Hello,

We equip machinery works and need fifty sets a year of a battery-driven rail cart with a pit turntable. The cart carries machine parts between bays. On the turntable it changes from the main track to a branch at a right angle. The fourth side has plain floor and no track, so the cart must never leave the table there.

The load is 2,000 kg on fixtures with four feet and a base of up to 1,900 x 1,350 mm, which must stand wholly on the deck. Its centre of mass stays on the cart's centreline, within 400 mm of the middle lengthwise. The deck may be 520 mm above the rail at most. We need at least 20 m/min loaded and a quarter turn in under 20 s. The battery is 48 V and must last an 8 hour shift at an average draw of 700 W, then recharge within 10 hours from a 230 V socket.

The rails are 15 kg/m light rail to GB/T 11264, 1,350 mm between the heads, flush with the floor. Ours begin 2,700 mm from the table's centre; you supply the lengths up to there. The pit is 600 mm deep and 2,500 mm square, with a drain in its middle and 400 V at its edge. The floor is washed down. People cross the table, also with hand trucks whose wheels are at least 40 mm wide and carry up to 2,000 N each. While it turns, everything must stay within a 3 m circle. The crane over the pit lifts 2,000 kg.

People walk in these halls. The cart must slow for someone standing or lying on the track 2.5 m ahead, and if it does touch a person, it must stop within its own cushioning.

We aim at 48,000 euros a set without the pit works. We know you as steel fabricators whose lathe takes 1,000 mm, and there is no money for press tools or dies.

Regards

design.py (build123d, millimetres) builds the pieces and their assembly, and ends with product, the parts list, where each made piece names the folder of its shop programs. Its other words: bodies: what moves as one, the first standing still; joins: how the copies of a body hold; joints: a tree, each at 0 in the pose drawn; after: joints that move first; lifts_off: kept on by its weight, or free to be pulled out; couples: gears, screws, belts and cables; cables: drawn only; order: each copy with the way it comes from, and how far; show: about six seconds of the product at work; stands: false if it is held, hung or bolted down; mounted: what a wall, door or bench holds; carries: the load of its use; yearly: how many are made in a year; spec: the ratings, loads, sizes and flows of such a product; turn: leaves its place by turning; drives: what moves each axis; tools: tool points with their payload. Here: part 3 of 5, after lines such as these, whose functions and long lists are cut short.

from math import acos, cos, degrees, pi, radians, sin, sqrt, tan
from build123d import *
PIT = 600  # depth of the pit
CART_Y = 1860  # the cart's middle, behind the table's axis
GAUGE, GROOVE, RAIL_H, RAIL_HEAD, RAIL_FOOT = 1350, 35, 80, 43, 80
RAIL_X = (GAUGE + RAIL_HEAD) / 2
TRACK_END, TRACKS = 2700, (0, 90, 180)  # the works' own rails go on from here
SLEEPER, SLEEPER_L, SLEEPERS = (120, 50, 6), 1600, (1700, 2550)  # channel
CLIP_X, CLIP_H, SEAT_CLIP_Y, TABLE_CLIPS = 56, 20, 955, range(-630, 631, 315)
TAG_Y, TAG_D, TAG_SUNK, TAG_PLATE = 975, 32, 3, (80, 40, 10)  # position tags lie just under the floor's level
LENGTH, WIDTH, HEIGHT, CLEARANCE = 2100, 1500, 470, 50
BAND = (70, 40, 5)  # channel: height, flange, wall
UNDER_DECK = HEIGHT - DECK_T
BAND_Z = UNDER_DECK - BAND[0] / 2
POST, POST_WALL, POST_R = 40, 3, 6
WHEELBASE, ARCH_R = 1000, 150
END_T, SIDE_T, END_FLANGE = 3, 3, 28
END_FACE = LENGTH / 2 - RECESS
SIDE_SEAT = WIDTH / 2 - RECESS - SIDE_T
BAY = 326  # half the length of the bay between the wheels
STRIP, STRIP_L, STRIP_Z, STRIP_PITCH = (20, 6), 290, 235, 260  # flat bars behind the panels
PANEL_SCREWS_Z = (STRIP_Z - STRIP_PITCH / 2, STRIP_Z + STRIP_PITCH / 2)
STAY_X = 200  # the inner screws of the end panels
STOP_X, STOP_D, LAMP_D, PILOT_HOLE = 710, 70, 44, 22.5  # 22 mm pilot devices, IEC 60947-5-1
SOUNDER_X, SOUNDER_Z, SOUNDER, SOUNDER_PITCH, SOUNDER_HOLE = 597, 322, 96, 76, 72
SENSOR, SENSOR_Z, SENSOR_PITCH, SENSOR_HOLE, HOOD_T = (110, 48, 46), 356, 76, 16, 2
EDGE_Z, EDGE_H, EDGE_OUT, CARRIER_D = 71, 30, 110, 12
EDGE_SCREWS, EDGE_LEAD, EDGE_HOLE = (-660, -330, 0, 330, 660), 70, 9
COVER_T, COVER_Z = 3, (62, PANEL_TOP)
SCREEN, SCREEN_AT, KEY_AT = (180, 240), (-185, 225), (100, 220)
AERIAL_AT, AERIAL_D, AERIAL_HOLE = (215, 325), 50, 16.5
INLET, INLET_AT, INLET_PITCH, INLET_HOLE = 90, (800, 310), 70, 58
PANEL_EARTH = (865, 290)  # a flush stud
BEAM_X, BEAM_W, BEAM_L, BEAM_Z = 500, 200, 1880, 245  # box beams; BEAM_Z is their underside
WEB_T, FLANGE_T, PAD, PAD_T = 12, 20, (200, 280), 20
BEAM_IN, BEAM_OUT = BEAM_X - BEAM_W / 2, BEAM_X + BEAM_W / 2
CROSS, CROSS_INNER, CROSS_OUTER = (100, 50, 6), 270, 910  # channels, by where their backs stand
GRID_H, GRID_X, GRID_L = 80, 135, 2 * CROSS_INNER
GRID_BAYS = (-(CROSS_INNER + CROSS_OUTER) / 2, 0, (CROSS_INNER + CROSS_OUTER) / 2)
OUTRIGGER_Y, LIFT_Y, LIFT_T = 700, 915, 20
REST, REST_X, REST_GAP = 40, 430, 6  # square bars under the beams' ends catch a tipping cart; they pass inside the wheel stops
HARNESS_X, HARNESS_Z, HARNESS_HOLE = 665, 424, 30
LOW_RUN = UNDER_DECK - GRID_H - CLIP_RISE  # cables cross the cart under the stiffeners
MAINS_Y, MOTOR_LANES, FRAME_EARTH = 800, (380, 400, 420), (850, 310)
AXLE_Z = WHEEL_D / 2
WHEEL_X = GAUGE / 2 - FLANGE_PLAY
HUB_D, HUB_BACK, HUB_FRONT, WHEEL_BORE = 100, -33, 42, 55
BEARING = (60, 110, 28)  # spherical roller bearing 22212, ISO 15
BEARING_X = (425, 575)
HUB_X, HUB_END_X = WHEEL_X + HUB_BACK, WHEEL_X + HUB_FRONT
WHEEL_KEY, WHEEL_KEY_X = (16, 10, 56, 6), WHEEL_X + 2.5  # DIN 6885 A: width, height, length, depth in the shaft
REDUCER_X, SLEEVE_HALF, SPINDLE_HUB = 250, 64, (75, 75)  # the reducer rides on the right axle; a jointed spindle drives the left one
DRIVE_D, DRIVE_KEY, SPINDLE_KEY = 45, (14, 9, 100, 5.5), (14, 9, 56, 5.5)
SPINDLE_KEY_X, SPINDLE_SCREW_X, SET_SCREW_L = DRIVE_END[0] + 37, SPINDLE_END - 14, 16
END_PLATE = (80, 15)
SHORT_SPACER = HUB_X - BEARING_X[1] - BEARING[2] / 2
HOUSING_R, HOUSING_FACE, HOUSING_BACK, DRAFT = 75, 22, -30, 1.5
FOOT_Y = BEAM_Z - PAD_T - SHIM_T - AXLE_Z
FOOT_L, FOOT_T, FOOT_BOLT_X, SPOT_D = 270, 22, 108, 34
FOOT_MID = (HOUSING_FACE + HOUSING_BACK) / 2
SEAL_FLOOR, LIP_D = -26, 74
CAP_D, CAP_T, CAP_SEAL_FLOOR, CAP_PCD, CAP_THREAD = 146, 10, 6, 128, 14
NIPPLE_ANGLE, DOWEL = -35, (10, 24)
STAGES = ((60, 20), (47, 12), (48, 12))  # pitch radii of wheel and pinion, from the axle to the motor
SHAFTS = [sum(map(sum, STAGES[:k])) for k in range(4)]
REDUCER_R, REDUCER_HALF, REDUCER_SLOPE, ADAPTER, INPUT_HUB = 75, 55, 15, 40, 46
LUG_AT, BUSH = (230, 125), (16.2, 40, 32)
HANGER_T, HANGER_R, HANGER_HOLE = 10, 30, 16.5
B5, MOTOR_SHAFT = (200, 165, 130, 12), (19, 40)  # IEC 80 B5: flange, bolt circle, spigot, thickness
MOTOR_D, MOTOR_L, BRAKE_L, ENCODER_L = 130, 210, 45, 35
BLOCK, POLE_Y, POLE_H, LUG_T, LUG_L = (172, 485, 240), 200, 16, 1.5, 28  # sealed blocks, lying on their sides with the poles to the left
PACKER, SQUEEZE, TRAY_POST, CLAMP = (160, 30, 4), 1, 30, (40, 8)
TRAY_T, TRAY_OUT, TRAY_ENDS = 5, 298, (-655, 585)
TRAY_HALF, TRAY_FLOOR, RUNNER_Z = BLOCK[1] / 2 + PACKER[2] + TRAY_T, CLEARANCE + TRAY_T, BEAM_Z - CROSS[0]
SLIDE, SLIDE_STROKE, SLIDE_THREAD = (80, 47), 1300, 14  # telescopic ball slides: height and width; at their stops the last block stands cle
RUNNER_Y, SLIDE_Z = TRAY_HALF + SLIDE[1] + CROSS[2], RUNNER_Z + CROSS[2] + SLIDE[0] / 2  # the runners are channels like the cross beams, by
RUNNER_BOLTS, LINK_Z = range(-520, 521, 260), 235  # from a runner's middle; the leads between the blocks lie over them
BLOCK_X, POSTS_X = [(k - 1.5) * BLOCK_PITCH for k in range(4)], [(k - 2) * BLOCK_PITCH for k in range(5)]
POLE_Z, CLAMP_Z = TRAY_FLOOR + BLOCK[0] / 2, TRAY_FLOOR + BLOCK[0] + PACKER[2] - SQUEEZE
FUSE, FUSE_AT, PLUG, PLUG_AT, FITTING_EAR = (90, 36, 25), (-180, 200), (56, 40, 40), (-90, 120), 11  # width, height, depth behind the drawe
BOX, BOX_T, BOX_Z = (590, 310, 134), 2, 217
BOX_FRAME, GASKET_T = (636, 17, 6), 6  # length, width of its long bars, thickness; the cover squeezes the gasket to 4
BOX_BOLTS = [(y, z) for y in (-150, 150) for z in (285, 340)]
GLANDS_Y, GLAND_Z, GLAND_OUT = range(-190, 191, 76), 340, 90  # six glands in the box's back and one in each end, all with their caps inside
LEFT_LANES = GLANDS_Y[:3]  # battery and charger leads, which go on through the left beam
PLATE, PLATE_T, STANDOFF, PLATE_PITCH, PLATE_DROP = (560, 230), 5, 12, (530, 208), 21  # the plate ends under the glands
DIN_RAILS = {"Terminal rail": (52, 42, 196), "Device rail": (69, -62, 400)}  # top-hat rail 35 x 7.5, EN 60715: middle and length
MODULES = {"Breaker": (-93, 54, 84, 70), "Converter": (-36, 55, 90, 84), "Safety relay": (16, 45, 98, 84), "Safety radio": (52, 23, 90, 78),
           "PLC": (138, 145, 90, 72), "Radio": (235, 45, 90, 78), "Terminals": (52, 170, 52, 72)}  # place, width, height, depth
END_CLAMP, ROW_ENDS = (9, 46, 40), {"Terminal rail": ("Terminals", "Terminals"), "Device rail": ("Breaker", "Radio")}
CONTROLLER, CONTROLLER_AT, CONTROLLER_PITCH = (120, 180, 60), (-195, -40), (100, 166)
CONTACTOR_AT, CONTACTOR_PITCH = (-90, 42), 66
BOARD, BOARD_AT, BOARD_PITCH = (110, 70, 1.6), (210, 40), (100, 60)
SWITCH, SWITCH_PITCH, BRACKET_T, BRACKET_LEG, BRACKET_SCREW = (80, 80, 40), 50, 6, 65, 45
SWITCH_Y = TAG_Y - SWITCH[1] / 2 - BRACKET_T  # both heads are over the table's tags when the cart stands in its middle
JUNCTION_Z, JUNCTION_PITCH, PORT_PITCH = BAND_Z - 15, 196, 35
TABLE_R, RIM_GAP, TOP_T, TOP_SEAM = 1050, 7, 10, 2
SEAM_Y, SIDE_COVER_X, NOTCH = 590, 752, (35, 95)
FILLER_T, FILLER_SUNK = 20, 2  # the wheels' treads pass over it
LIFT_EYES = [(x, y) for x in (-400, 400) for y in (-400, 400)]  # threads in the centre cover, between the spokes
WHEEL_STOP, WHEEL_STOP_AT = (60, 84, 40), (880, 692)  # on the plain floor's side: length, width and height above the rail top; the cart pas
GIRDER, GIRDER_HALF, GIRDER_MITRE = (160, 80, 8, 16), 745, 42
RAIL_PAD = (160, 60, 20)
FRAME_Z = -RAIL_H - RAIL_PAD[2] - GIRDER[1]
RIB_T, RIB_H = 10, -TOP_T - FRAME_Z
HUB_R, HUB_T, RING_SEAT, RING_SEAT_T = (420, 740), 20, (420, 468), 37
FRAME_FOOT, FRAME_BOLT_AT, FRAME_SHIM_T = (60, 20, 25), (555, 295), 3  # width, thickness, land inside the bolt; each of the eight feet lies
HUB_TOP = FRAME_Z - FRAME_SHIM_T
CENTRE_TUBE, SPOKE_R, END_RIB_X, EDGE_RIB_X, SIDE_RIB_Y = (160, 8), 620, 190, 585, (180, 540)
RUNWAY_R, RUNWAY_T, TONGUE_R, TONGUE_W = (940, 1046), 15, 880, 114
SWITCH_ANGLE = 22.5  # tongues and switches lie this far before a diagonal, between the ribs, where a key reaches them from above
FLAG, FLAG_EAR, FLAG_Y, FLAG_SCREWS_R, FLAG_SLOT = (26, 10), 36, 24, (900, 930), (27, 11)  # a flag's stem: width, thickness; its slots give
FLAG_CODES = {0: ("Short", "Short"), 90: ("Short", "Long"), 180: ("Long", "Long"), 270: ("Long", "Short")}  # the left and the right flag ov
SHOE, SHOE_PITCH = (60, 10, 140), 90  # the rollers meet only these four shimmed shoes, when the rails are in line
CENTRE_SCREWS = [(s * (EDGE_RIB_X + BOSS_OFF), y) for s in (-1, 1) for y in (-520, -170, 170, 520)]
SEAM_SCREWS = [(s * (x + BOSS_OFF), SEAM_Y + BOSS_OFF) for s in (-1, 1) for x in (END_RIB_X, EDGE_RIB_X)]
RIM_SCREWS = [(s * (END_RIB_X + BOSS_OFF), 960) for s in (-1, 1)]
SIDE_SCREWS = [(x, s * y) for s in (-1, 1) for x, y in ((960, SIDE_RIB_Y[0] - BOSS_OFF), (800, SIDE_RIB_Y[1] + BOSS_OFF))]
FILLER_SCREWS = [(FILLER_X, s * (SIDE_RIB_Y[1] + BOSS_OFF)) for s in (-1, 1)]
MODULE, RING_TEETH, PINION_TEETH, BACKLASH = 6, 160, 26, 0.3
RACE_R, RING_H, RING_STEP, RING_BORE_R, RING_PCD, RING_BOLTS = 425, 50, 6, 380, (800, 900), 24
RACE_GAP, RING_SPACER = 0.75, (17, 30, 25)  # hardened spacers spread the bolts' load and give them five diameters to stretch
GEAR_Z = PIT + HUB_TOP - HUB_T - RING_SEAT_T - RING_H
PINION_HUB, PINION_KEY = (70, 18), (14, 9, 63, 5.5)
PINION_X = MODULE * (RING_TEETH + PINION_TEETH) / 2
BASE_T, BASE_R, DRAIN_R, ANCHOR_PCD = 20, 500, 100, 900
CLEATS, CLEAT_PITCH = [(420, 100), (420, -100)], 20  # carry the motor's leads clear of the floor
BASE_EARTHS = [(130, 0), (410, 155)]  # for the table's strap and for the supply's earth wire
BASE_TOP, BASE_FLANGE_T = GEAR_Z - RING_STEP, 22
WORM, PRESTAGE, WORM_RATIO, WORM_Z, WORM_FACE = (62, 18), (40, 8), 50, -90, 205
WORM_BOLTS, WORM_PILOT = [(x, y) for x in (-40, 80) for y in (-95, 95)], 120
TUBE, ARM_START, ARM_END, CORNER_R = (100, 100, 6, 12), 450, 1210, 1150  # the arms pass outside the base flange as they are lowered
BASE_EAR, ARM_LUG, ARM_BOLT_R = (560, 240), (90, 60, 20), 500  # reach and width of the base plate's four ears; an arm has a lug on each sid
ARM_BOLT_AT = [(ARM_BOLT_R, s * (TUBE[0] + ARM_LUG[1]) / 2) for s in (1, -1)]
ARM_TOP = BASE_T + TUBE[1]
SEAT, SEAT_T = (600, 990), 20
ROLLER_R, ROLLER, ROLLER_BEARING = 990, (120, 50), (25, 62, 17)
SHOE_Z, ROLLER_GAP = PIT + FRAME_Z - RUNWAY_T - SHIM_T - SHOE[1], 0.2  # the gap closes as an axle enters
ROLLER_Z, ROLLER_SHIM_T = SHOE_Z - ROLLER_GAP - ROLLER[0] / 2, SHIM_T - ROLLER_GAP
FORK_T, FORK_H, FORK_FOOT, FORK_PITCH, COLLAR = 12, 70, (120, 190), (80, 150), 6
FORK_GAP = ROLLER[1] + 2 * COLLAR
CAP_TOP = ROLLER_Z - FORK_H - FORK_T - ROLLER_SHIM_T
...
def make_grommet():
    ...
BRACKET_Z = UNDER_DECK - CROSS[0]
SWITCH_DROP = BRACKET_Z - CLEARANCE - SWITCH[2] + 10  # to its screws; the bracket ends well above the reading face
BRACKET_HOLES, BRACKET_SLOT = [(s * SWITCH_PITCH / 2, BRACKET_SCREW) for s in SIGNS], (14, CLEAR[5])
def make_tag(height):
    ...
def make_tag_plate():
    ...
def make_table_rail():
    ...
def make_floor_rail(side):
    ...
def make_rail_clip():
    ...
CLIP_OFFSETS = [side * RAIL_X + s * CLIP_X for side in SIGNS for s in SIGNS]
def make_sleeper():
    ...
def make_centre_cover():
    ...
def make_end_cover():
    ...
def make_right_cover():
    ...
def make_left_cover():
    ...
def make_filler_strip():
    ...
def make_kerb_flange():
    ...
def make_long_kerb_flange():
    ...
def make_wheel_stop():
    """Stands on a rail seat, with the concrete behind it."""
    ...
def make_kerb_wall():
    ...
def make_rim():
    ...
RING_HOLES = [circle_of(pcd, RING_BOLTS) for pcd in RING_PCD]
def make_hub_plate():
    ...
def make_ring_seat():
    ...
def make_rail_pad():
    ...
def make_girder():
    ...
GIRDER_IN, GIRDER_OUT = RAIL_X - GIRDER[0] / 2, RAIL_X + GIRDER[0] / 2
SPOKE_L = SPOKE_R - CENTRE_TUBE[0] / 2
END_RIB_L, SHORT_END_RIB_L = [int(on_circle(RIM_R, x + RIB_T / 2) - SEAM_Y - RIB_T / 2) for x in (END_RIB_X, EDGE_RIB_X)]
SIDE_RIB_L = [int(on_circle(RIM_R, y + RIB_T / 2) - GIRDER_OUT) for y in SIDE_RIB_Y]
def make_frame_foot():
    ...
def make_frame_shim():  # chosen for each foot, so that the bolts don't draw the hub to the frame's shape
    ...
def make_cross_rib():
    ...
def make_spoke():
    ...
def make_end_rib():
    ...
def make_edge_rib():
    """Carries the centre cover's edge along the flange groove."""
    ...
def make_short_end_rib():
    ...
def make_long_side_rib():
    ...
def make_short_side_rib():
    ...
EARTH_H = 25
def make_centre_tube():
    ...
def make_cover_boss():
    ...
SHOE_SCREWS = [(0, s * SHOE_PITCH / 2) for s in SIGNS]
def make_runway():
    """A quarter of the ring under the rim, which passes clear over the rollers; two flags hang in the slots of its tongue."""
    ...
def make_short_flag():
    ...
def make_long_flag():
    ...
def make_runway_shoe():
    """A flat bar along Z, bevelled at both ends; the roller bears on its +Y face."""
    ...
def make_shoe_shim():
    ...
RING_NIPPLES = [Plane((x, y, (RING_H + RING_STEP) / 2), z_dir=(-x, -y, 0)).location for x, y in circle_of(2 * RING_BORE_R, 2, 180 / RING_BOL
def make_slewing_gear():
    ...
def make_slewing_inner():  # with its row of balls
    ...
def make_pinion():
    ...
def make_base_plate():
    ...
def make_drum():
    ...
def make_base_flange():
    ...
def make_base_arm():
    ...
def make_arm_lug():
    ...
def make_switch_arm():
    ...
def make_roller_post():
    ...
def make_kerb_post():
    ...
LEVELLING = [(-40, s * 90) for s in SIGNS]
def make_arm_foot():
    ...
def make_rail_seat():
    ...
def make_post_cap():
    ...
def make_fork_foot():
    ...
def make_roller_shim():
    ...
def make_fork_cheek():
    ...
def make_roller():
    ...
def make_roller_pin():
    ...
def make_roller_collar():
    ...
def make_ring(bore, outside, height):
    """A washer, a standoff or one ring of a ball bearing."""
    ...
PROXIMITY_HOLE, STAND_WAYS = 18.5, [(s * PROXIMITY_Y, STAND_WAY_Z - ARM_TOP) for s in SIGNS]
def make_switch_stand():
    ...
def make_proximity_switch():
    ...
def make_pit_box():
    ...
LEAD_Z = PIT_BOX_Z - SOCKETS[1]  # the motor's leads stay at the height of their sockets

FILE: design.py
def make_cable_cleat():
    high = LEAD_Z - BASE_T
    with BuildPart() as part:
        Cylinder(10, high - 8, align=UP)
        Cylinder(4, 14, align=DOWN)  # M8
        with Locations((0, 0, high)):
            Box(3 * CLEAT_PITCH, 20, 22)
        with Locations(Plane((0, 0, high), x_dir=X, z_dir=Y)), GridLocations(CLEAT_PITCH, 0, 3, 1):
            Hole(5.5)
    return part.part


# ======== Fasteners

def make_bolt(size, length):
    flats, head = HEXAGON[size]
    with BuildPart() as part:
        with BuildSketch():
            RegularPolygon(flats / 2, 6, major_radius=False)
        extrude(amount=head)
        Cylinder(size / 2, length, align=DOWN)
    return part.part


def screw(head, size, length, flats, top, depth):
    """A round-headed screw from the outline of its head, with a hexagon socket."""
    with BuildPart() as part:
        revolve(outline([(0, top), *head, (size / 2, -length), (0, -length)]), Axis.Z)
        with BuildSketch(Plane.XY.offset(top)):
            RegularPolygon(flats / 2, 6, major_radius=False)
        extrude(amount=-depth, mode=CUT)
    return part.part


def make_cap_screw(size, length):
    head, flats = SOCKET[size]
    return screw([(0.45 * head, size), (head / 2, 0.9 * size), (head / 2, 0), (size / 2, 0)], size, length, flats, size, 0.55 * size)


def make_button_screw(size, length):
    head, height, flats = BUTTON[size]
    return screw([(0.64 * flats, height), (0.45 * head, 0.4 * height), (head / 2, 0.15 * height), (head / 2, 0), (size / 2, 0)], size, length, flats, height, 0.6 * height)


def make_sunk_screw(length):
    return screw([(SUNK_D / 2, 0), (4, 4 - SUNK_D / 2)], 8, length, 5, 0, 3.5)


def make_set_screw(length):
    """M8, from its top face down."""
    with BuildPart() as part:
        Cylinder(4, length, align=DOWN)
        with BuildSketch():
            RegularPolygon(2, 6, major_radius=False)
        extrude(amount=-4, mode=CUT)
    return part.part


def make_nut(size, flats, height, collar=0):
    with BuildPart() as part:
        with BuildSketch():
            RegularPolygon(flats / 2, 6, major_radius=False)
        extrude(amount=height)
        if collar:
            Cylinder(0.44 * flats, height + collar, align=UP)
        Hole(size / 2)
    return part.part


def make_stud(size, length):
    with BuildPart() as part:
        Cylinder(size / 2, length, align=UP)
    return part.part


def make_dowel():
    with BuildPart() as part:
        Cylinder(DOWEL[0] / 2, DOWEL[1], align=UP)
        chamfer(part.edges().filter_by(GeomType.CIRCLE), 1)
    return part.part


# ======== Where the copies stand

def at(origin, z=Z, x=None):
    return Plane(origin, x_dir=x, z_dir=z).location


def across(x, y, z, thickness):
    """An upright plate across the track, by its middle plane."""
    return at((x, y + thickness / 2, z), -Y, X)


def along(x, y=0, z=0):
    """An upright plate along the track, by its left face."""
    return at((x, y, z), X, Y)


def front(x, z, y=END_FACE):
    """A place on the front end, facing out."""
    return at((x, -y, z), -Y, X)


def each(frames, *places):
    return [frame * place for frame in frames for place in places]


def spots(points, z=0):
    return [Pos(x, y, z) for x, y in points]


def clips(offsets, rows):
    """A clip at each offset from the track's middle, with its nose toward the rail."""
    return [Pos(x, y, -RAIL_H) * Rot(0, 0, 0 if (abs(x) > RAIL_X) == (x > 0) else 180) for y in rows for x in offsets]


HERE, TURNED, OVER = Location(), Rot(0, 0, 180), Rot(180, 0, 0)
FLOOR, CART = Pos(0, 0, PIT), Pos(0, CART_Y, PIT)
HALVES, ENDS = [FLOOR, FLOOR * TURNED], [CART, CART * TURNED]
DIAGONALS = [Rot(0, 0, 45 + 90 * k) for k in range(4)]
LINES = [FLOOR * Rot(0, 0, angle) for angle in TRACKS]
WORM_GEAR = Pos(PINION_X, 0, BASE_TOP - BASE_FLANGE_T)
PINION_AXIS = WORM_GEAR * Rot(0, 0, 180 / PINION_TEETH)
TABLE_MOTOR = WORM_GEAR * WORM_INPUT.location
ROLLERS = each(DIAGONALS, along(ROLLER_R, 0, ROLLER_Z))
SWITCH_LINE = DIAGONALS[0] * Rot(0, 0, -SWITCH_ANGLE)
STAND = SWITCH_LINE * along(STAND_R, 0, ARM_TOP)
PIT_BOX = SWITCH_LINE * at((STAND_R, 0, PIT_BOX_Z), -X, -Y)
RUNWAY_Z = PIT + FRAME_Z - RUNWAY_T
PROXIMITY_FACE = RUNWAY_Z - FLAG[1] - PROXIMITY_GAP
TONGUES = {stop: Rot(0, 0, -stop) * SWITCH_LINE * Pos(0, 0, RUNWAY_Z) for stop in FLAG_CODES}
FLAG_SEATS = each(TONGUES.values(), *spots([(r, s * FLAG_Y) for r in FLAG_SCREWS_R for s in SIGNS], RUNWAY_T))
AXLES = [CART * at((0, end * WHEELBASE / 2, AXLE_Z), side * X, Z) for end in SIGNS for side in SIGNS]  # the rear two are driven
HOUSINGS = each(AXLES, at((0, 0, BEARING_X[0]), -Z, Y), at((0, 0, BEARING_X[1]), Z, -Y))
REDUCER = CART * along(REDUCER_X, WHEELBASE / 2, AXLE_Z) * Rot(0, 0, REDUCER_SLOPE)
TRAVEL_MOTOR = REDUCER * Pos(SHAFTS[3], 0, -REDUCER_HALF - ADAPTER)
BOX_BACK = CART * along(BEAM_OUT, 0, BOX_Z)
PLATE_FACE = BOX_BACK * Pos(0, 0, STANDOFF + PLATE_T)
CHARGER = CART * at((-BEAM_OUT, 0, CHARGER_Z), -X, -Y)
SIDE_FACE, COVER_FACE = SIDE_SEAT + SIDE_T, SIDE_SEAT + COVER_T
PANEL_FLIPPED = at((SIDE_FACE, 0, 0), -X, -Y)
TOP_PLATE = Pos(0, 0, -TOP_T)
TRACK_CLIPS = each(LINES, *clips(CLIP_OFFSETS, (SEAT_CLIP_Y, *SLEEPERS)))
GIRDER_CLIPS = each([FLOOR], *clips(CLIP_OFFSETS, TABLE_CLIPS))
BOSSES = {"Edge rib": each([FLOOR], *spots(CENTRE_SCREWS)), "Cross rib": each(HALVES, *spots(SEAM_SCREWS)), "End rib": each(HALVES, *spots(RIM_SCREWS)),
          "Long side rib": each(HALVES, *spots(SIDE_SCREWS[::2])), "Short side rib": each(HALVES, *spots(SIDE_SCREWS[1::2]))}
TOP_SCREWS, FILLER_TOPS = sum(BOSSES.values(), []), each(HALVES, *spots(FILLER_SCREWS, -FILLER_SUNK))
BOSSES["Short side rib"] += FILLER_TOPS
WEB_WAYS = [(-1, y, HARNESS_Z) for y in LEFT_LANES] + [(side, MAINS_Y, LOW_RUN) for side in SIGNS]
GLAND_X = BEAM_OUT + GLAND_OUT
GROMMETS = {"Outer web": [CART * at((side * BEAM_OUT, y, z), side * X) for side, y, z in WEB_WAYS],
            "Inner web": [CART * at((side * BEAM_IN, y, z), -side * X) for side, y, z in WEB_WAYS + [(1, y, GLAND_Z) for y in GLANDS_Y]],
            **{name: [CART * at((side * x, end * (y + WEB_T / 2), z), end * Y) for side, end in ((1, 1), (1, -1), (-1, 1))]
               for name, x, y, z in (("Bulkhead", GLAND_X, BAY, GLAND_Z), ("Outrigger", HARNESS_X, OUTRIGGER_Y, HARNESS_Z))},
            "Lifting plate": [CART * at((HARNESS_X, end * LIFT_Y + s * LIFT_T / 2, HARNESS_Z), s * Y) for end in SIGNS for s in SIGNS]}
EDGE_CLIPS = [(s * GRID_X, y) for y in (*LEFT_LANES, MAINS_Y) for s in SIGNS] + [(GRID_X, y) for y in MOTOR_LANES]
PANEL_CLIPS = [(s * x, SOUNDER_Z, X) for x in (150, 450) for s in SIGNS] + [(-EDGE_LEAD, 160, Z)]
STRIP_Y, STRIP_X = END_T + STRIP[1] / 2 - END_FACE, SIDE_SEAT - STRIP[1] / 2
STRIPS = {"Corner post": each(ENDS, *[place for s in SIGNS for place in (Pos(s * END_SCREW_X, STRIP_Y, STRIP_Z), at((STRIP_X, s * SIDE_SCREW_Y[1], STRIP_Z), Z, Y))]),
          "Bulkhead": [end * at((STRIP_X, s * y, STRIP_Z), Z, Y) for y, ends in ((SIDE_SCREW_Y[0], ENDS), (BAY_SCREW_Y, ENDS[1:])) for end in ends for s in SIGNS],
          "Panel stay": each(ENDS, *[Pos(s * STAY_X, STRIP_Y, STRIP_Z) for s in SIGNS])}
DRAWER_FACE = TRAY_ENDS[0] - TRAY_T
SLIDES = [CART * at((TRAY_X, s * TRAY_HALF, SLIDE_Z), s * Y, X) for s in SIGNS]
BLOCKS = [CART * at((x + BLOCK[2] / 2, 0, POLE_Z), -X, Z) for x in BLOCK_X]
POLES = each(BLOCKS, *[Pos(0, s * POLE_Y, BLOCK[2] + POLE_H) for s in SIGNS])  # the lugs point up
PACKERS = {"Tray post": [CART * at((x + s * (BLOCK[2] / 2 + PACKER[2]), 0, POLE_Z), -s * X, Z) for x in BLOCK_X for s in SIGNS],
           "Battery tray": [CART * at((x, s * (TRAY_HALF - TRAY_T), TRAY_FLOOR + 2 * PACKER[1]), -s * Y, X) for x in BLOCK_X for s in SIGNS]}
FUSE_PLACE, PLUG_PLACE = [CART * at((DRAWER_FACE, *point), -X, -Y) for point in (FUSE_AT, PLUG_AT)]
INLET_BACK = CART * at((SIDE_SEAT, *INLET_AT), -X, -Y)
FRAME_LUG = CART * at((BEAM_OUT, *FRAME_EARTH), X, -Z)
PANEL_LUG = CART * at((SIDE_SEAT, *PANEL_EARTH), -X, -Z)
BASE_LUGS = [at((*point, BASE_T), Z, way) for point, way in zip(BASE_EARTHS, (-X, X))]
TABLE_LUG = FLOOR * at((CENTRE_TUBE[0] / 2, 0, HUB_TOP + EARTH_H), X, -Z)
FRAME_FEET = [FLOOR * Rot(0, 0, angle) * Pos(FRAME_BOLT_AT[0], s * FRAME_BOLT_AT[1], FRAME_Z) for angle in (0, 180, 90, 270) for s in SIGNS]  # the first four are at the girders
ARM_LUGS = each(DIAGONALS, *spots(ARM_BOLT_AT, BASE_T))


def key_place(key, shaft_d, middle):
    return at((shaft_d / 2 - key[3], 0, middle), X, Z)


PIT_PLACES = {
    "Base plate": [HERE],
    "Drum": [Pos(0, 0, BASE_T)],
    "Base flange": [Pos(0, 0, BASE_TOP - BASE_FLANGE_T)],
    "Base arm": each(DIAGONALS, along(ARM_START, 0, BASE_T + TUBE[1] / 2)),
    "Arm lug": ARM_LUGS,
    "Arm washer": each(ARM_LUGS, Pos(0, 0, ARM_LUG[2])),
    "Arm bolt": each(ARM_LUGS, Pos(0, 0, ARM_LUG[2] + LOCK[16][2])),
    "Arm foot": each(DIAGONALS, Pos(CORNER_R - 20, 0, 0)),
    "Levelling screw": each(DIAGONALS, *spots(about((CORNER_R - 20, 0), LEVELLING), 40)),
    "Roller post": each(DIAGONALS, Pos(ROLLER_R, 0, ARM_TOP)),
    "Post cap": each(DIAGONALS, Pos(ROLLER_R, 0, CAP_TOP - FORK_T)),
    "Kerb post": each(DIAGONALS, Pos(CORNER_R, 0, ARM_TOP)),
    "Rail seat": each(DIAGONALS, Rot(0, 0, -45) * Pos(0, 0, PIT - RAIL_H - SEAT_T)),
    "Kerb wall": each(DIAGONALS, Pos(0, 0, PIT - TOP_T)),
    "Kerb flange": each(LINES, TOP_PLATE, Rot(0, 180, 0)),
    "Long kerb flange": each([FLOOR], TOP_PLATE, OVER),
    "Wheel stop": each([FLOOR], *[Pos(WHEEL_STOP_AT[0], s * WHEEL_STOP_AT[1], -RAIL_H) for s in SIGNS]),
    "Switch arm": [DIAGONALS[0] * at((STAND_R * cos(radians(SWITCH_ANGLE)), -TUBE[0] / 2, BASE_T + TUBE[1] / 2), -Y, X)],
    "Switch stand": [STAND],
    "Stand grommet": each([STAND], *each(spots(STAND_WAYS), OVER)),
    "Proximity switch": each([SWITCH_LINE], *spots(PROXIMITY, PROXIMITY_FACE)),
    "Switch nut": each([SWITCH_LINE], *spots(PROXIMITY, STAND_TOP), *each(spots(PROXIMITY, STAND_TOP - STAND_T), OVER)),
    "Pit box": [PIT_BOX],
    "Pit box screw": each([PIT_BOX], *[Pos(s * PIT_BOX_PITCH / 2, 0, 4) for s in SIGNS]),
    "Base earth lug": BASE_LUGS,
    "Base earth bolt": each(BASE_LUGS, Pos(0, 0, LUG_T)),
    "Cable cleat": spots(CLEATS, BASE_T),
    "Roller shim": each(DIAGONALS, Pos(ROLLER_R, 0, CAP_TOP)),
    "Fork foot": each(DIAGONALS, Pos(ROLLER_R, 0, CAP_TOP + ROLLER_SHIM_T)),
    "Fork cheek": each(ROLLERS, Pos(0, 0, FORK_GAP / 2), Pos(0, 0, -FORK_GAP / 2 - FORK_T)),
    "Fork bolt": each(DIAGONALS, *spots(about((ROLLER_R, 0), corners(*FORK_PITCH)), ROLLER_Z - FORK_H)),
    "Roller": ROLLERS,
    "Roller bearing outer": each(ROLLERS, *[way * Pos(0, 0, ROLLER[1] / 2 - ROLLER_BEARING[2]) for way in (HERE, OVER)]),
    "Roller bearing inner": each(ROLLERS, *[way * Pos(0, 0, ROLLER[1] / 2 - ROLLER_BEARING[2]) for way in (HERE, OVER)]),
    "Roller collar": each(ROLLERS, *[way * Pos(0, 0, ROLLER[1] / 2) for way in (HERE, OVER)]),
    "Roller pin": each(ROLLERS, Pos(0, 0, -FORK_GAP / 2 - FORK_T)),
    "Pin washer": each(ROLLERS, Pos(0, 0, PIN_L - FORK_GAP / 2 - FORK_T)),
    "Pin lock washer": each(ROLLERS, Pos(0, 0, PIN_L - FORK_GAP / 2 - FORK_T + 2.5)),
    "Pin bolt": each(ROLLERS, Pos(0, 0, PIN_L - FORK_GAP / 2 - FORK_T + 2.5 + LOCK[10][2])),
    "Worm case": [WORM_GEAR],
    "Worm output": [PINION_AXIS],
    "Worm shaft": [WORM_GEAR * WORM_AXIS.location],
    "Worm input": [TABLE_MOTOR],
    "Worm case bolt": each([WORM_GEAR], *spots(WORM_BOLTS, BASE_FLANGE_T)),
    "Table stator": [TABLE_MOTOR],
    "Table rotor": [TABLE_MOTOR],
    "Table brake": [TABLE_MOTOR * Pos(0, 0, -MOTOR_L)],
    "Table encoder": [TABLE_MOTOR * Pos(0, 0, -MOTOR_L - BRAKE_L)],
    "Table motor screw": each([TABLE_MOTOR], *each(spots(MOTOR_SCREWS, -B5[3]), OVER)),
    "Pinion key": [PINION_AXIS * key_place(PINION_KEY, DRIVE_D, PINION_KEY_Z)],
    "Pinion": [PINION_AXIS * Pos(0, 0, PINION_SEAT)],
    "Pinion plate": [PINION_AXIS * Pos(0, 0, PINION_SEAT + RING_H)],
    "Pinion washer": [PINION_AXIS * Pos(0, 0, PINION_SEAT + RING_H + END_PLATE[1])],
    "Pinion bolt": [PINION_AXIS * Pos(0, 0, PINION_SEAT + RING_H + END_PLATE[1] + LOCK[16][2])],
    "Slewing inner": [Pos(0, 0, BASE_TOP)],
    "Ring nipple": each([Pos(0, 0, BASE_TOP)], *RING_NIPPLES),
    "Inner ring spacer": spots(RING_HOLES[0], BASE_TOP + RING_H),
    "Inner ring bolt": spots(RING_HOLES[0], BASE_TOP + RING_H + RING_SPACER[2]),
    "Sleeper": each(LINES, *[at((0, y, -RAIL_H), X, -Y) for y in SLEEPERS]),
    "Track tag": each(LINES, *[Pos(0, y, -RAIL_H) for y in SLEEPERS]),
    "Right floor rail": each(LINES, Pos(RAIL_X, 0, 0)),

    "Left floor rail": each(LINES, Pos(-RAIL_X, 0, 0)),
    "Track clip": TRACK_CLIPS,
    "Track bolt": each(TRACK_CLIPS, Pos(0, 0, CLIP_H)),
    "Track nut": each(each(LINES, *clips(CLIP_OFFSETS, SLEEPERS)), Pos(0, 0, -SLEEPER[2]) * OVER),
}

TABLE_PLACES = {
    "Slewing gear": [Pos(0, 0, GEAR_Z)],
    "Ring seat": [Pos(0, 0, GEAR_Z + RING_H)],
    "Hub plate": [FLOOR * Pos(0, 0, HUB_TOP - HUB_T)],
    "Outer ring spacer": spots(RING_HOLES[1], PIT + HUB_TOP),
    "Outer ring bolt": spots(RING_HOLES[1], PIT + HUB_TOP + RING_SPACER[2]),
    "Spoke": [FLOOR * Rot(0, 0, 22.5 + 45 * k) * across(SPOKE_R - SPOKE_L / 2, 0, HUB_TOP, RIB_T) for k in range(8)],
    "Centre tube": [FLOOR * Pos(0, 0, HUB_TOP)],
    "Frame shim": each(FRAME_FEET, Pos(0, 0, -FRAME_SHIM_T)),
    "Frame foot": FRAME_FEET,
    "Frame washer": each(FRAME_FEET, Pos(0, 0, FRAME_FOOT[1])),
    "Frame bolt": each(FRAME_FEET, Pos(0, 0, FRAME_FOOT[1] + LOCK[16][2])),
    "Table earth lug": [TABLE_LUG],
    "Table earth bolt": [TABLE_LUG * Pos(0, 0, LUG_T)],
    "Girder": each(HALVES, at((RAIL_X, 0, FRAME_Z + GIRDER[1] / 2), -Y, X)),
    "Cross rib": each(HALVES, across(0, SEAM_Y, FRAME_Z, RIB_T)),
    "End rib": each(HALVES, *[along(s * END_RIB_X - RIB_T / 2, SEAM_Y + (RIB_T + END_RIB_L) / 2, FRAME_Z) for s in SIGNS]),
    "Edge rib": each(HALVES, along(EDGE_RIB_X - RIB_T / 2, 0, FRAME_Z)),
    "Short end rib": each(HALVES, *[along(s * EDGE_RIB_X - RIB_T / 2, SEAM_Y + (RIB_T + SHORT_END_RIB_L) / 2, FRAME_Z) for s in SIGNS]),
    "Long side rib": each(HALVES, *[across(GIRDER_OUT + SIDE_RIB_L[0] / 2, s * SIDE_RIB_Y[0], FRAME_Z, RIB_T) for s in SIGNS]),
    "Short side rib": each(HALVES, *[across(GIRDER_OUT + SIDE_RIB_L[1] / 2, s * SIDE_RIB_Y[1], FRAME_Z, RIB_T) for s in SIGNS]),
    "Runway": each(DIAGONALS, Pos(0, 0, RUNWAY_Z)),
    **{f"{kind} flag": [TONGUES[stop] * side for stop, code in FLAG_CODES.items() for side, chosen in zip((Pos(0, 0, -FLAG[1]), OVER), code) if chosen == kind] for kind in PROXIMITY_R},
    "Flag washer": FLAG_SEATS,
    "Flag screw": each(FLAG_SEATS, Pos(0, 0, FLAG_WASHER[2])),
    "Shoe shim": each(DIAGONALS, Pos(ROLLER_R, 0, SHOE_Z + SHOE[1])),
    "Runway shoe": each(DIAGONALS, at((ROLLER_R, 0, SHOE_Z + SHOE[1] / 2), Y, X)),
    "Shoe screw": each(each(DIAGONALS, *spots(about((ROLLER_R, 0), SHOE_SCREWS), SHOE_Z)), OVER),
    "Rim": each(DIAGONALS, Pos(0, 0, PIT - TOP_T)),
    "Cover boss": each(TOP_SCREWS, TOP_PLATE) + each(FILLER_TOPS, Pos(0, 0, -FILLER_T)),
    "Rail pad": each(HALVES, *[Pos(RAIL_X, y, -RAIL_H - RAIL_PAD[2]) for y in TABLE_CLIPS]),
    "Table rail": each(HALVES, Pos(RAIL_X, 0, 0)),
    "Table clip": GIRDER_CLIPS,
    "Table clip bolt": each(GIRDER_CLIPS, Pos(0, 0, CLIP_H)),
    "Centre cover": [FLOOR * TOP_PLATE],
    "Lifting boss": each([FLOOR], *spots(LIFT_EYES, -TOP_T)),
    "Eye plug": each([FLOOR], *spots(LIFT_EYES)),
    "End cover": each(HALVES, TOP_PLATE),
    "Tag plate": each(HALVES, Pos(0, TAG_Y, -TOP_T - TAG_PLATE[2])),
    "Table tag": each(HALVES, Pos(0, TAG_Y, -TOP_T)),
    "Right cover": [HALVES[0] * TOP_PLATE],
    "Left cover": [HALVES[1] * TOP_PLATE],
    "Filler strip": each(HALVES, Pos(0, 0, -FILLER_SUNK - FILLER_T)),
    "Filler screw": FILLER_TOPS,
    "Cover screw": TOP_SCREWS,
}

CART_PLACES = {
    "Deck": [CART * at((0, 0, UNDER_DECK), Z, Y)],
    "Side band": each(ENDS, at((WIDTH / 2, 0, BAND_Z), Y, -Z)),
    "End band": each(ENDS, at((0, -LENGTH / 2, BAND_Z), X, -Z)),
    "Corner post": each([CART], *spots(corners(WIDTH - POST, LENGTH - POST), CLEARANCE)),
    "Inner web": each([CART], along(BEAM_IN, 0, UNDER_DECK), along(-BEAM_IN - WEB_T, 0, UNDER_DECK)),
    "Outer web": each([CART], along(BEAM_OUT - WEB_T, 0, UNDER_DECK), along(-BEAM_OUT, 0, UNDER_DECK)),
    "Diaphragm": each(ENDS, *[across(BEAM_X, s * y, UNDER_DECK, WEB_T) for y in (WHEELBASE / 2, LIFT_Y) for s in SIGNS]),
    "Beam flange": each(ENDS, Pos(BEAM_X, 0, BEAM_Z)),
    "Wheel pad": each(ENDS, *[Pos(BEAM_X, s * WHEELBASE / 2, BEAM_Z - PAD_T) for s in SIGNS]),
    "End rest": each(ENDS, *[Pos(REST_X, s * LIFT_Y, BEAM_Z) for s in SIGNS]),
    "Cross beam": each(ENDS, at((0, -CROSS_INNER, UNDER_DECK - CROSS[0] / 2), -X, -Z)),
    "End beam": each(ENDS, at((0, -CROSS_OUTER, UNDER_DECK - CROSS[0] / 2), X, -Z)),
    "Cross stiffener": each([CART], *[across(0, y, UNDER_DECK, WEB_T) for y in GRID_BAYS]),
    "Long stiffener": each([CART], *[along(s * GRID_X - WEB_T / 2, y, UNDER_DECK) for y in GRID_BAYS for s in SIGNS]),
    "Outrigger": each(ENDS, *[across(BEAM_OUT, s * OUTRIGGER_Y, UNDER_DECK, WEB_T) for s in SIGNS]),
    "Lifting plate": each(ENDS, *[across(BEAM_OUT, s * LIFT_Y, UNDER_DECK, LIFT_T) for s in SIGNS]),
    "Bulkhead": each(ENDS, *[across(BEAM_OUT, s * BAY, UNDER_DECK, WEB_T) for s in SIGNS]),
    "Hanger": each([CART], along(REDUCER_X + BUSH[2] / 2, LUG_Y, LUG_Z), along(REDUCER_X - BUSH[2] / 2 - HANGER_T, LUG_Y, LUG_Z)),
    "Panel stay": each(ENDS, *[at((s * STAY_X + WEB_T / 2, -CROSS_OUTER, 0), -X, -Y) for s in SIGNS]),
    "Panel strip": sum(STRIPS.values(), []),
    "Battery runner": [CART * at((TRAY_X, s * RUNNER_Y, BEAM_Z - CROSS[0] / 2), -s * X, -Z) for s in SIGNS],
    "Runner boss": [CART * at((TRAY_ENDS[0], y, z), -X, Y) for y, z in TRAY_BOLTS],
    "Grommet": sum(GROMMETS.values(), []),
    "Drive axle": AXLES[:2],
    "Idle axle": AXLES[2:],
    "Bearing housing": HOUSINGS,
    "Housing seal": each(HOUSINGS, Pos(0, 0, SEAL_FLOOR)),
    "Bearing outer": HOUSINGS,
    "Bearing inner": HOUSINGS,
    "Bearing cap": each(HOUSINGS, Pos(0, 0, HOUSING_FACE)),
    "Cap seal": each(HOUSINGS, Pos(0, 0, HOUSING_FACE + CAP_SEAL_FLOOR) * OVER),
    "Cap screw": each(HOUSINGS, *spots(CAP_SCREWS, HOUSING_FACE + CAP_T)),
    "Grease nipple": each(HOUSINGS, at(NIPPLE_WAY * HOUSING_R, NIPPLE_WAY)),
    "Housing dowel": each(HOUSINGS, at((0, FOOT_Y - DOWEL[1] / 2, FOOT_MID), Y)),
    "Housing shim": each(HOUSINGS, at((0, FOOT_Y, FOOT_MID), Y, X)),
    "Housing washer": each(HOUSINGS, *[at((s * FOOT_BOLT_X, FOOT_Y - FOOT_T, FOOT_MID), -Y) for s in SIGNS]),
    "Housing bolt": each(HOUSINGS, *[at((s * FOOT_BOLT_X, FOOT_Y - FOOT_T - LOCK[16][2], FOOT_MID), -Y) for s in SIGNS]),
    "Long spacer": each(AXLES, Pos(0, 0, BEARING_X[0] + BEARING[2] / 2)),
    "Short spacer": each(AXLES, Pos(0, 0, HUB_X - SHORT_SPACER)),
    "Wheel key": each(AXLES, key_place(WHEEL_KEY, WHEEL_BORE, WHEEL_KEY_X)),
    "Wheel": each(AXLES, Pos(0, 0, WHEEL_X)),
    "End plate": each(AXLES, Pos(0, 0, HUB_END_X)),
    "Axle washer": each(AXLES, Pos(0, 0, HUB_END_X + END_PLATE[1])),
    "Axle bolt": each(AXLES, Pos(0, 0, HUB_END_X + END_PLATE[1] + LOCK[16][2])),
    "Drive key": each(AXLES[:1], key_place(DRIVE_KEY, DRIVE_D, REDUCER_X)),
    "Spindle key": each(AXLES[:2], key_place(SPINDLE_KEY, DRIVE_D, SPINDLE_KEY_X)),
    "Drive spindle": AXLES[:1],
    "Spindle screw": each(each(AXLES[:1], *SPINDLE_SCREWS), Pos(0, 0, SET_SCREW_L)),
    "Reducer case": [REDUCER],
    "Reducer sleeve": each(AXLES[:1], Pos(0, 0, REDUCER_X)),
    "Reducer slow shaft": [REDUCER * Pos(SHAFTS[1], 0, 0)],
    "Reducer fast shaft": [REDUCER * Pos(SHAFTS[2], 0, 0)],
    "Reducer input": [TRAVEL_MOTOR],
    "Travel stator": [TRAVEL_MOTOR],
    "Travel rotor": [TRAVEL_MOTOR],
    "Travel brake": [TRAVEL_MOTOR * Pos(0, 0, -MOTOR_L)],
    "Brake lever": [TRAVEL_MOTOR * Pos(0, 0, -MOTOR_L)],
    "Travel encoder": [TRAVEL_MOTOR * Pos(0, 0, -MOTOR_L - BRAKE_L)],
    "Travel motor screw": each([TRAVEL_MOTOR], *each(spots(MOTOR_SCREWS, -B5[3]), OVER)),
    "Hanger bush": [REDUCER * Pos(*LUG_AT)],
    "Hanger bolt": [REDUCER * Pos(*LUG_AT, -BUSH[2] / 2 - HANGER_T) * OVER],
    "Hanger nut": [REDUCER * Pos(*LUG_AT, BUSH[2] / 2 + HANGER_T)],
    "Battery tray": [CART * at((TRAY_X, 0, CLEARANCE), Z, Y)],
    "Tray front": [CART * along(DRAWER_FACE)],
    "Tray post": [CART * Pos(x, 0, CLAMP_Z) for x in POSTS_X],
    "Slide rail": SLIDES,
    "Slide bar": SLIDES,
    "Slide screw": each(SLIDES, *[Pos(x, 0, -TRAY_T) * OVER for x in SLIDE_SCREWS]),
    "Runner bolt": each(SLIDES, *[Pos(x, 0, SLIDE[1] + CROSS[2]) for x in RUNNER_BOLTS]),
    "Battery packer": sum(PACKERS.values(), []),
    "Battery": BLOCKS,
    "Pole lug": POLES,
    "Pole bolt": each(POLES, Pos(0, 0, LUG_T)),
    "Pole cap": POLES,
    "Clamp pad": [CART * Pos(x, 0, CLAMP_Z - PACKER[2]) for x in BLOCK_X],
    "Clamp bar": [CART * Pos(0, 0, CLAMP_Z)],
    "Clamp screw": [CART * Pos(x, 0, CLAMP_Z + CLAMP[1]) for x in POSTS_X],
    "Battery fuse": [FUSE_PLACE],
    "Battery socket": [PLUG_PLACE],
    "Battery plug": [PLUG_PLACE],
    "Fitting screw": [CART * at((DRAWER_FACE - 4, y, z), -X) for y, z in FITTING_SCREWS],
    "Tray bolt": [CART * at((DRAWER_FACE, y, z), -X) for y, z in TRAY_BOLTS],
    "Frame earth lug": [FRAME_LUG],
    "Frame earth bolt": [FRAME_LUG * Pos(0, 0, LUG_T)],
    "Cable clip": each(ENDS, *[at((s * x, BAND[2] - LENGTH / 2, BAND_Z), Y, X) for x in (280, 500) for s in SIGNS]),
    "Edge clip": [CART * at((x, y, UNDER_DECK - GRID_H), -Z, X) for x, y in EDGE_CLIPS],
    "Panel clip": each(ENDS, *[at((x, END_T - END_FACE, z), Y, way) for x, z, way in PANEL_CLIPS]),
    "Charger": [CHARGER],
    "Charger screw": each([CHARGER], *[Pos(y, z - CHARGER_Z, 3) for y, z in BOX_BOLTS]),
    "Control box": [BOX_BACK],
    "Box end": [BOX_BACK * along(x) for x in (BOX_HALF, -BOX_HALF - BOX_T)],
    "Box frame": [CART * along(BEAM_OUT + BOX[2])],
    "Box gasket": [CART * along(BEAM_OUT + BOX[2] + BOX_FRAME[2])],
    "Box screw": each([BOX_BACK], *spots(BOX_HOLES, BOX_T)),
    "Plate standoff": each([BOX_BACK], *spots(PLATE_POINTS)),
    "Gland": each([BOX_BACK], *[at((s * BOX_HALF, GLAND_UP, GLAND_OUT), -s * X, Z) for s in SIGNS], *spots(BACK_GLANDS, BOX_T)),
    "Gland nut": each([BOX_BACK], *[at((s * BOX[0] / 2, GLAND_UP, GLAND_OUT), s * X, Z) for s in SIGNS]),
    "Mounting plate": [BOX_BACK * Pos(0, 0, STANDOFF)],
    "Plate screw": each([PLATE_FACE], *spots(PLATE_POINTS)),
    **{name: [PLATE_FACE * Pos(x, y)] for name, (x, y, _) in DIN_RAILS.items()},
    "Rail screw": each([PLATE_FACE], *spots(DIN_POINTS, 1)),
    **{name: [PLATE_FACE * Pos(size[0], DIN_RAILS["Terminal rail" if name == "Terminals" else "Device rail"][1])] for name, size in MODULES.items()},
    "End clamp": [PLATE_FACE * Pos(MODULES[name][0] + side * (MODULES[name][1] + END_CLAMP[0]) / 2, DIN_RAILS[rail][1])
                  for rail, names in ROW_ENDS.items() for name, side in zip(names, (-1, 1))],
    "Motor controller": [PLATE_FACE * Pos(*CONTROLLER_AT)],
    "Contactor": [PLATE_FACE * Pos(*CONTACTOR_AT)],
    "Unit screw": each([PLATE_FACE], *spots(UNIT_POINTS, 4)),
    "Board standoff": each([PLATE_FACE], *spots(BOARD_POINTS, -PLATE_T)),
    "Output board": [PLATE_FACE * Pos(*BOARD_AT, STANDOFF - PLATE_T)],
    "Board screw": each([PLATE_FACE], *spots(BOARD_POINTS, STANDOFF - PLATE_T + BOARD[2])),
    "Junction": each(ENDS, front(0, JUNCTION_Z, CROSS_OUTER)),
    "Junction screw": each(ENDS, *[front(s * JUNCTION_PITCH / 2, JUNCTION_Z, CROSS_OUTER + 4) for s in SIGNS]),
    "Switch bracket": each(ENDS, at((0, -SWITCH_Y, BRACKET_Z), -Z, -X)),
    "Bracket screw": each(ENDS, *[at((x, y - SWITCH_Y, BRACKET_Z - BRACKET_T), -Z) for x, y in BRACKET_HOLES]),
    "Position switch": each(ENDS, front(0, BRACKET_Z - SWITCH_DROP, SWITCH_Y + BRACKET_T)),
    "Switch screw": each(ENDS, *[at((s * SWITCH_PITCH / 2, -SWITCH_Y, BRACKET_Z - SWITCH_DROP), Y) for s in SIGNS]),
    "Stop button": each(ENDS, *[front(s * STOP_X, BAND_Z, LENGTH / 2) for s in SIGNS]),
    "Contact block": each(ENDS, *[front(s * STOP_X, BAND_Z, LENGTH / 2 - BAND[2]) * OVER for s in SIGNS]),
    "Status lamp": each(ENDS, front(0, BAND_Z, LENGTH / 2)),
    "Lamp nut": each(ENDS, front(0, BAND_Z, LENGTH / 2 - BAND[2]) * OVER),
    "End panel": each(ENDS, at((0, -END_FACE, 0), Y, -X)),
    "Sounder": each(ENDS, *[front(s * SOUNDER_X, SOUNDER_Z) for s in SIGNS]),
    "Sounder lens": each(ENDS, *[front(s * SOUNDER_X, SOUNDER_Z) for s in SIGNS]),
    "Sounder screw": each(ENDS, *[front(x, z, END_FACE + 4) for x, z in SOUNDER_SCREWS]),
    "Sounder nut": each(ENDS, *[front(x, z, END_FACE - END_T) * OVER for x, z in SOUNDER_SCREWS]),
    "Sensor hood": each(ENDS, front(0, SENSOR_Z)),
    "Hood screw": each(ENDS, *[front(x, z, END_FACE + HOOD_T) for x, z in HOOD_SCREWS]),
    "Hood nut": each(ENDS, *[front(x, z, END_FACE - END_T) * OVER for x, z in HOOD_SCREWS]),
    "Obstacle sensor": each(ENDS, front(0, SENSOR_Z, END_FACE + HOOD_T)),
    "Sensor screw": each(ENDS, *[front(x, z, END_FACE - END_T) * OVER for x, z in SENSOR_SCREWS]),
    "Edge carrier": each(ENDS, at((0, -END_FACE, EDGE_Z), -X, -Z)),
    "Carrier screw": each(ENDS, *[front(x, EDGE_Z, END_FACE + 2) for x in EDGE_SCREWS]),
    "Carrier nut": each(ENDS, *[front(x, EDGE_Z, END_FACE - END_T) * OVER for x in EDGE_SCREWS]),
    "Safety edge": each(ENDS, at((0, -END_FACE, EDGE_Z), -X, -Z)),
    "Side panel": [ENDS[0] * PANEL_FLIPPED, *each(ENDS[1:], along(SIDE_SEAT), PANEL_FLIPPED)],
    "Inlet panel": [CART * along(SIDE_SEAT)],
    "Charging inlet": [CART * along(SIDE_FACE, *INLET_AT)],
    "Inlet screw": [CART * along(SIDE_FACE + 4, y, z) for y, z in INLET_SCREWS],
    "Inlet box": [INLET_BACK],
    "Inlet nut": each([INLET_BACK], *spots(corners(INLET_PITCH, INLET_PITCH), 3)),
    "Panel earth stud": [PANEL_LUG * Pos(0, 0, -SIDE_T)],
    "Panel earth lug": [PANEL_LUG],
    "Panel earth nut": [PANEL_LUG * Pos(0, 0, LUG_T)],
    "Charger panel": [ENDS[1] * along(SIDE_SEAT)],
    "Box cover": [CART * along(SIDE_SEAT)],
    "Touch screen": [CART * along(COVER_FACE, *SCREEN_AT)],
    "Screen glass": [CART * along(COVER_FACE, *SCREEN_AT)],
    "Screen clamp": [CART * along(SIDE_SEAT, *SCREEN_AT)],
    "Key switch": [CART * along(COVER_FACE, *KEY_AT)],
    "Key switch nut": [CART * along(SIDE_SEAT, *KEY_AT) * OVER],
    "Aerial": [CART * along(COVER_FACE, *AERIAL_AT)],
    "Aerial nut": [CART * along(SIDE_SEAT, *AERIAL_AT) * OVER],
    "Box cover screw": [CART * along(COVER_FACE, y, z) for y, z in COVER_SCREWS],
    "Panel screw": each(ENDS, *[front(x, z) for x, z in END_HOLES[CLEAR[6]]], *[along(SIDE_FACE, s * y, z) for y in SIDE_SCREW_Y for s in SIGNS for z in PANEL_SCREWS_Z])
    + [ENDS[1] * along(SIDE_FACE, y, z) for y, z in BAY_SCREWS],
}
PLACES = PIT_PLACES | TABLE_PLACES | CART_PLACES


def placed(name, shape):
    return [place * shape for place in PLACES[name]]


if __name__ == "__main__":
    assembly = Compound(children=[
        *placed("Base plate", make_base_plate()),  # Base plate
        *placed("Drum", make_drum()),  # Drum
        *placed("Base flange", make_base_flange()),  # Base flange
        *placed("Base arm", make_base_arm()),  # Base arm
        *placed("Arm lug", make_arm_lug()),  # Arm lug
        *placed("Arm washer", make_ring(*LOCK[16])),  # Arm washer
        *placed("Arm bolt", make_bolt(16, 40)),  # Arm bolt
        *placed("Arm foot", make_arm_foot()),  # Arm foot
        *placed("Levelling screw", make_bolt(16, 40)),  # Levelling screw
        *placed("Roller post", make_roller_post()),  # Roller post
        *placed("Post cap", make_post_cap()),  # Post cap
        *placed("Kerb post", make_kerb_post()),  # Kerb post
        *placed("Rail seat", make_rail_seat()),  # Rail seat
        *placed("Kerb wall", make_kerb_wall()),  # Kerb wall
        *placed("Kerb flange", make_kerb_flange()),  # Kerb flange
        *placed("Long kerb flange", make_long_kerb_flange()),  # Long kerb flange
        *placed("Wheel stop", make_wheel_stop()),  # Wheel stop
        *placed("Switch arm", make_switch_arm()),  # Switch arm
        *placed("Switch stand", make_switch_stand()),  # Switch stand
        *placed("Stand grommet", make_grommet()),  # Stand grommet
        *placed("Proximity switch", make_proximity_switch()),  # Proximity switch
        *placed("Switch nut", make_nut(18, 24, 4)),  # Switch nut
        *placed("Pit box", make_pit_box()),  # Pit box
        *placed("Pit box screw", make_cap_screw(5, 10)),  # Pit box screw
        *placed("Base earth lug", make_cable_lug()),  # Base earth lug
        *placed("Base earth bolt", make_bolt(8, 12)),  # Base earth bolt
        *placed("Cable cleat", make_cable_cleat()),  # Cable cleat
        *placed("Roller shim", make_roller_shim()),  # Roller shim
        *placed("Fork foot", make_fork_foot()),  # Fork foot
        *placed("Fork cheek", make_fork_cheek()),  # Fork cheek
        *placed("Fork bolt", make_bolt(12, 25)),  # Fork bolt
        *placed("Roller", make_roller()),  # Roller
        *placed("Roller bearing outer", make_ring(37.4, *ROLLER_BEARING[1:])),  # Roller bearing outer
        *placed("Roller bearing inner", make_ring(ROLLER_BEARING[0], 36.8, ROLLER_BEARING[2])),  # Roller bearing inner
        *placed("Roller collar", make_roller_collar()),  # Roller collar
        *placed("Roller pin", make_roller_pin()),  # Roller pin
        *placed("Pin washer", make_ring(10.5, 30, 2.5)),  # Pin washer
        *placed("Pin lock washer", make_ring(*LOCK[10])),  # Pin lock washer
        *placed("Pin bolt", make_bolt(10, 20)),  # Pin bolt
        *placed("Worm case", make_worm_case()),  # Worm case
        *placed("Worm output", make_worm_output()),  # Worm output
        *placed("Worm shaft", make_worm_shaft()),  # Worm shaft
        *placed("Worm input", make_input_pinion(PRESTAGE[1])),  # Worm input
        *placed("Worm case bolt", make_bolt(12, 35)),  # Worm case bolt
        *placed("Table stator", make_stator(finned=True)),  # Table stator
        *placed("Table rotor", make_rotor()),  # Table rotor
        *placed("Table brake", make_brake()),  # Table brake
        *placed("Table encoder", make_encoder()),  # Table encoder
        *placed("Table motor screw", make_cap_screw(10, 25)),  # Table motor screw
        *placed("Pinion key", make_key(PINION_KEY)),  # Pinion key
        *placed("Pinion", make_pinion()),  # Pinion
        *placed("Pinion plate", make_end_plate()),  # Pinion plate
        *placed("Pinion washer", make_ring(*LOCK[16])),  # Pinion washer
        *placed("Pinion bolt", make_bolt(16, 45)),  # Pinion bolt
        *placed("Slewing inner", make_slewing_inner()),  # Slewing inner
        *placed("Ring nipple", make_grease_nipple()),  # Ring nipple
        *placed("Inner ring spacer", make_ring(*RING_SPACER)),  # Inner ring spacer
        *placed("Inner ring bolt", make_bolt(16, 100)),  # Inner ring bolt
        *placed("Sleeper", make_sleeper()),  # Sleeper
        *placed("Track tag", make_tag(RAIL_H - TAG_SUNK)),  # Track tag
        *placed("Right floor rail", make_floor_rail(1)),  # Right floor rail
        *placed("Left floor rail", make_floor_rail(-1)),  # Left floor rail
        *placed("Track clip", make_rail_clip()),  # Track clip
        *placed("Track bolt", make_bolt(12, 40)),  # Track bolt
        *placed("Track nut", make_nut(12, 18, 10.8)),  # Track nut
        *placed("Slewing gear", make_slewing_gear()),  # Slewing gear
        *placed("Ring seat", make_ring_seat()),  # Ring seat
        *placed("Hub plate", make_hub_plate()),  # Hub plate
        *placed("Outer ring spacer", make_ring(*RING_SPACER)),  # Outer ring spacer
        *placed("Outer ring bolt", make_bolt(16, 110)),  # Outer ring bolt
        *placed("Spoke", make_spoke()),  # Spoke
        *placed("Centre tube", make_centre_tube()),  # Centre tube
        *placed("Frame shim", make_frame_shim()),  # Frame shim
        *placed("Frame foot", make_frame_foot()),  # Frame foot
        *placed("Frame washer", make_ring(*LOCK[16])),  # Frame washer
        *placed("Frame bolt", make_bolt(16, 45)),  # Frame bolt
        *placed("Table earth lug", make_cable_lug()),  # Table earth lug
        *placed("Table earth bolt", make_bolt(8, 12)),  # Table earth bolt
        *placed("Girder", make_girder()),  # Girder
        *placed("Cross rib", make_cross_rib()),  # Cross rib
        *placed("End rib", make_end_rib()),  # End rib
        *placed("Edge rib", make_edge_rib()),  # Edge rib

        *placed("Short end rib", make_short_end_rib()),  # Short end rib
        *placed("Long side rib", make_long_side_rib()),  # Long side rib
        *placed("Short side rib", make_short_side_rib()),  # Short side rib
        *placed("Runway", make_runway()),  # Runway
        *placed("Short flag", make_short_flag()),  # Short flag
        *placed("Long flag", make_long_flag()),  # Long flag
        *placed("Flag washer", make_ring(*FLAG_WASHER)),  # Flag washer
        *placed("Flag screw", make_cap_screw(10, 30)),  # Flag screw
        *placed("Shoe shim", make_shoe_shim()),  # Shoe shim
        *placed("Runway shoe", make_runway_shoe()),  # Runway shoe
        *placed("Shoe screw", make_sunk_screw(25)),  # Shoe screw
        *placed("Rim", make_rim()),  # Rim
        *placed("Cover boss", make_cover_boss()),  # Cover boss
        *placed("Rail pad", make_rail_pad()),  # Rail pad
        *placed("Table rail", make_table_rail()),  # Table rail
        *placed("Table clip", make_rail_clip()),  # Table clip
        *placed("Table clip bolt", make_bolt(12, 35)),  # Table clip bolt
        *placed("Centre cover", make_centre_cover()),  # Centre cover
        *placed("Lifting boss", make_cover_boss()),  # Lifting boss
        *placed("Eye plug", make_set_screw(SET_SCREW_L)),  # Eye plug
        *placed("End cover", make_end_cover()),  # End cover
        *placed("Tag plate", make_tag_plate()),  # Tag plate
        *placed("Table tag", make_tag(TOP_T - TAG_SUNK)),  # Table tag
        *placed("Right cover", make_right_cover()),  # Right cover
        *placed("Left cover", make_left_cover()),  # Left cover
        *placed("Filler strip", make_filler_strip()),  # Filler strip
        *placed("Filler screw", make_sunk_screw(35)),  # Filler screw
        *placed("Cover screw", make_sunk_screw(25)),  # Cover screw
        *placed("Deck", make_deck()),  # Deck
        *placed("Side band", make_side_band()),  # Side band
        *placed("End band", make_end_band()),  # End band
        *placed("Corner post", make_corner_post()),  # Corner post
        *placed("Inner web", make_inner_web()),  # Inner web
        *placed("Outer web", make_outer_web()),  # Outer web
        *placed("Diaphragm", make_diaphragm()),  # Diaphragm
        *placed("Beam flange", make_beam_flange()),  # Beam flange
        *placed("Wheel pad", make_wheel_pad()),  # Wheel pad
        *placed("End rest", make_end_rest()),  # End rest
        *placed("Cross beam", make_cross_beam()),  # Cross beam
        *placed("End beam", make_end_beam()),  # End beam
        *placed("Cross stiffener", make_cross_stiffener()),  # Cross stiffener
        *placed("Long stiffener", make_long_stiffener()),  # Long stiffener
        *placed("Outrigger", make_outrigger()),  # Outrigger
        *placed("Lifting plate", make_lifting_plate()),  # Lifting plate
        *placed("Bulkhead", make_bulkhead()),  # Bulkhead
        *placed("Hanger", make_hanger()),  # Hanger
        *placed("Panel stay", make_panel_stay()),  # Panel stay
        *placed("Panel strip", make_panel_strip()),  # Panel strip
        *placed("Battery runner", make_battery_runner()),  # Battery runner
        *placed("Runner boss", make_cover_boss()),  # Runner boss
        *placed("Grommet", make_grommet()),  # Grommet
        *placed("Drive axle", make_drive_axle()),  # Drive axle
        *placed("Idle axle", make_idle_axle()),  # Idle axle
        *placed("Bearing housing", make_bearing_housing()),  # Bearing housing
        *placed("Housing seal", make_shaft_seal()),  # Housing seal
        *placed("Bearing outer", make_bearing_outer()),  # Bearing outer
        *placed("Bearing inner", make_bearing_inner()),  # Bearing inner
        *placed("Bearing cap", make_bearing_cap()),  # Bearing cap
        *placed("Cap seal", make_shaft_seal()),  # Cap seal
        *placed("Cap screw", make_cap_screw(8, 20)),  # Cap screw
        *placed("Grease nipple", make_grease_nipple()),  # Grease nipple
        *placed("Housing dowel", make_dowel()),  # Housing dowel
        *placed("Housing shim", make_housing_shim()),  # Housing shim
        *placed("Housing washer", make_ring(*LOCK[16])),  # Housing washer
        *placed("Housing bolt", make_bolt(16, 45)),  # Housing bolt
        *placed("Long spacer", make_long_spacer()),  # Long spacer
        *placed("Short spacer", make_short_spacer()),  # Short spacer
        *placed("Wheel key", make_key(WHEEL_KEY)),  # Wheel key
        *placed("Wheel", make_wheel()),  # Wheel
        *placed("End plate", make_end_plate()),  # End plate
        *placed("Axle washer", make_ring(*LOCK[16])),  # Axle washer
        *placed("Axle bolt", make_bolt(16, 45)),  # Axle bolt
        *placed("Drive key", make_key(DRIVE_KEY)),  # Drive key
        *placed("Spindle key", make_key(SPINDLE_KEY)),  # Spindle key
        *placed("Drive spindle", make_drive_spindle()),  # Drive spindle
        *placed("Spindle screw", make_set_screw(SET_SCREW_L)),  # Spindle screw
        *placed("Reducer case", make_reducer_case()),  # Reducer case
        *placed("Reducer sleeve", make_reducer_sleeve()),  # Reducer sleeve
        *placed("Reducer slow shaft", make_reducer_slow_shaft()),  # Reducer slow shaft
        *placed("Reducer fast shaft", make_reducer_fast_shaft()),  # Reducer fast shaft
        *placed("Reducer input", make_input_pinion(STAGES[2][1])),  # Reducer input
        *placed("Travel stator", make_stator(finned=False)),  # Travel stator
        *placed("Travel rotor", make_rotor()),  # Travel rotor
        *placed("Travel brake", make_brake()),  # Travel brake
        *placed("Brake lever", make_brake_lever()),  # Brake lever
        *placed("Travel encoder", make_encoder()),  # Travel encoder
        *placed("Travel motor screw", make_cap_screw(10, 25)),  # Travel motor screw
        *placed("Hanger bush", make_hanger_bush()),  # Hanger bush
        *placed("Hanger bolt", make_bolt(16, 80)),  # Hanger bolt
        *placed("Hanger nut", make_nut(16, 24, 14.8, 4.8)),  # Hanger nut
        *placed("Battery tray", make_battery_tray()),  # Battery tray
        *placed("Tray front", make_tray_front()),  # Tray front
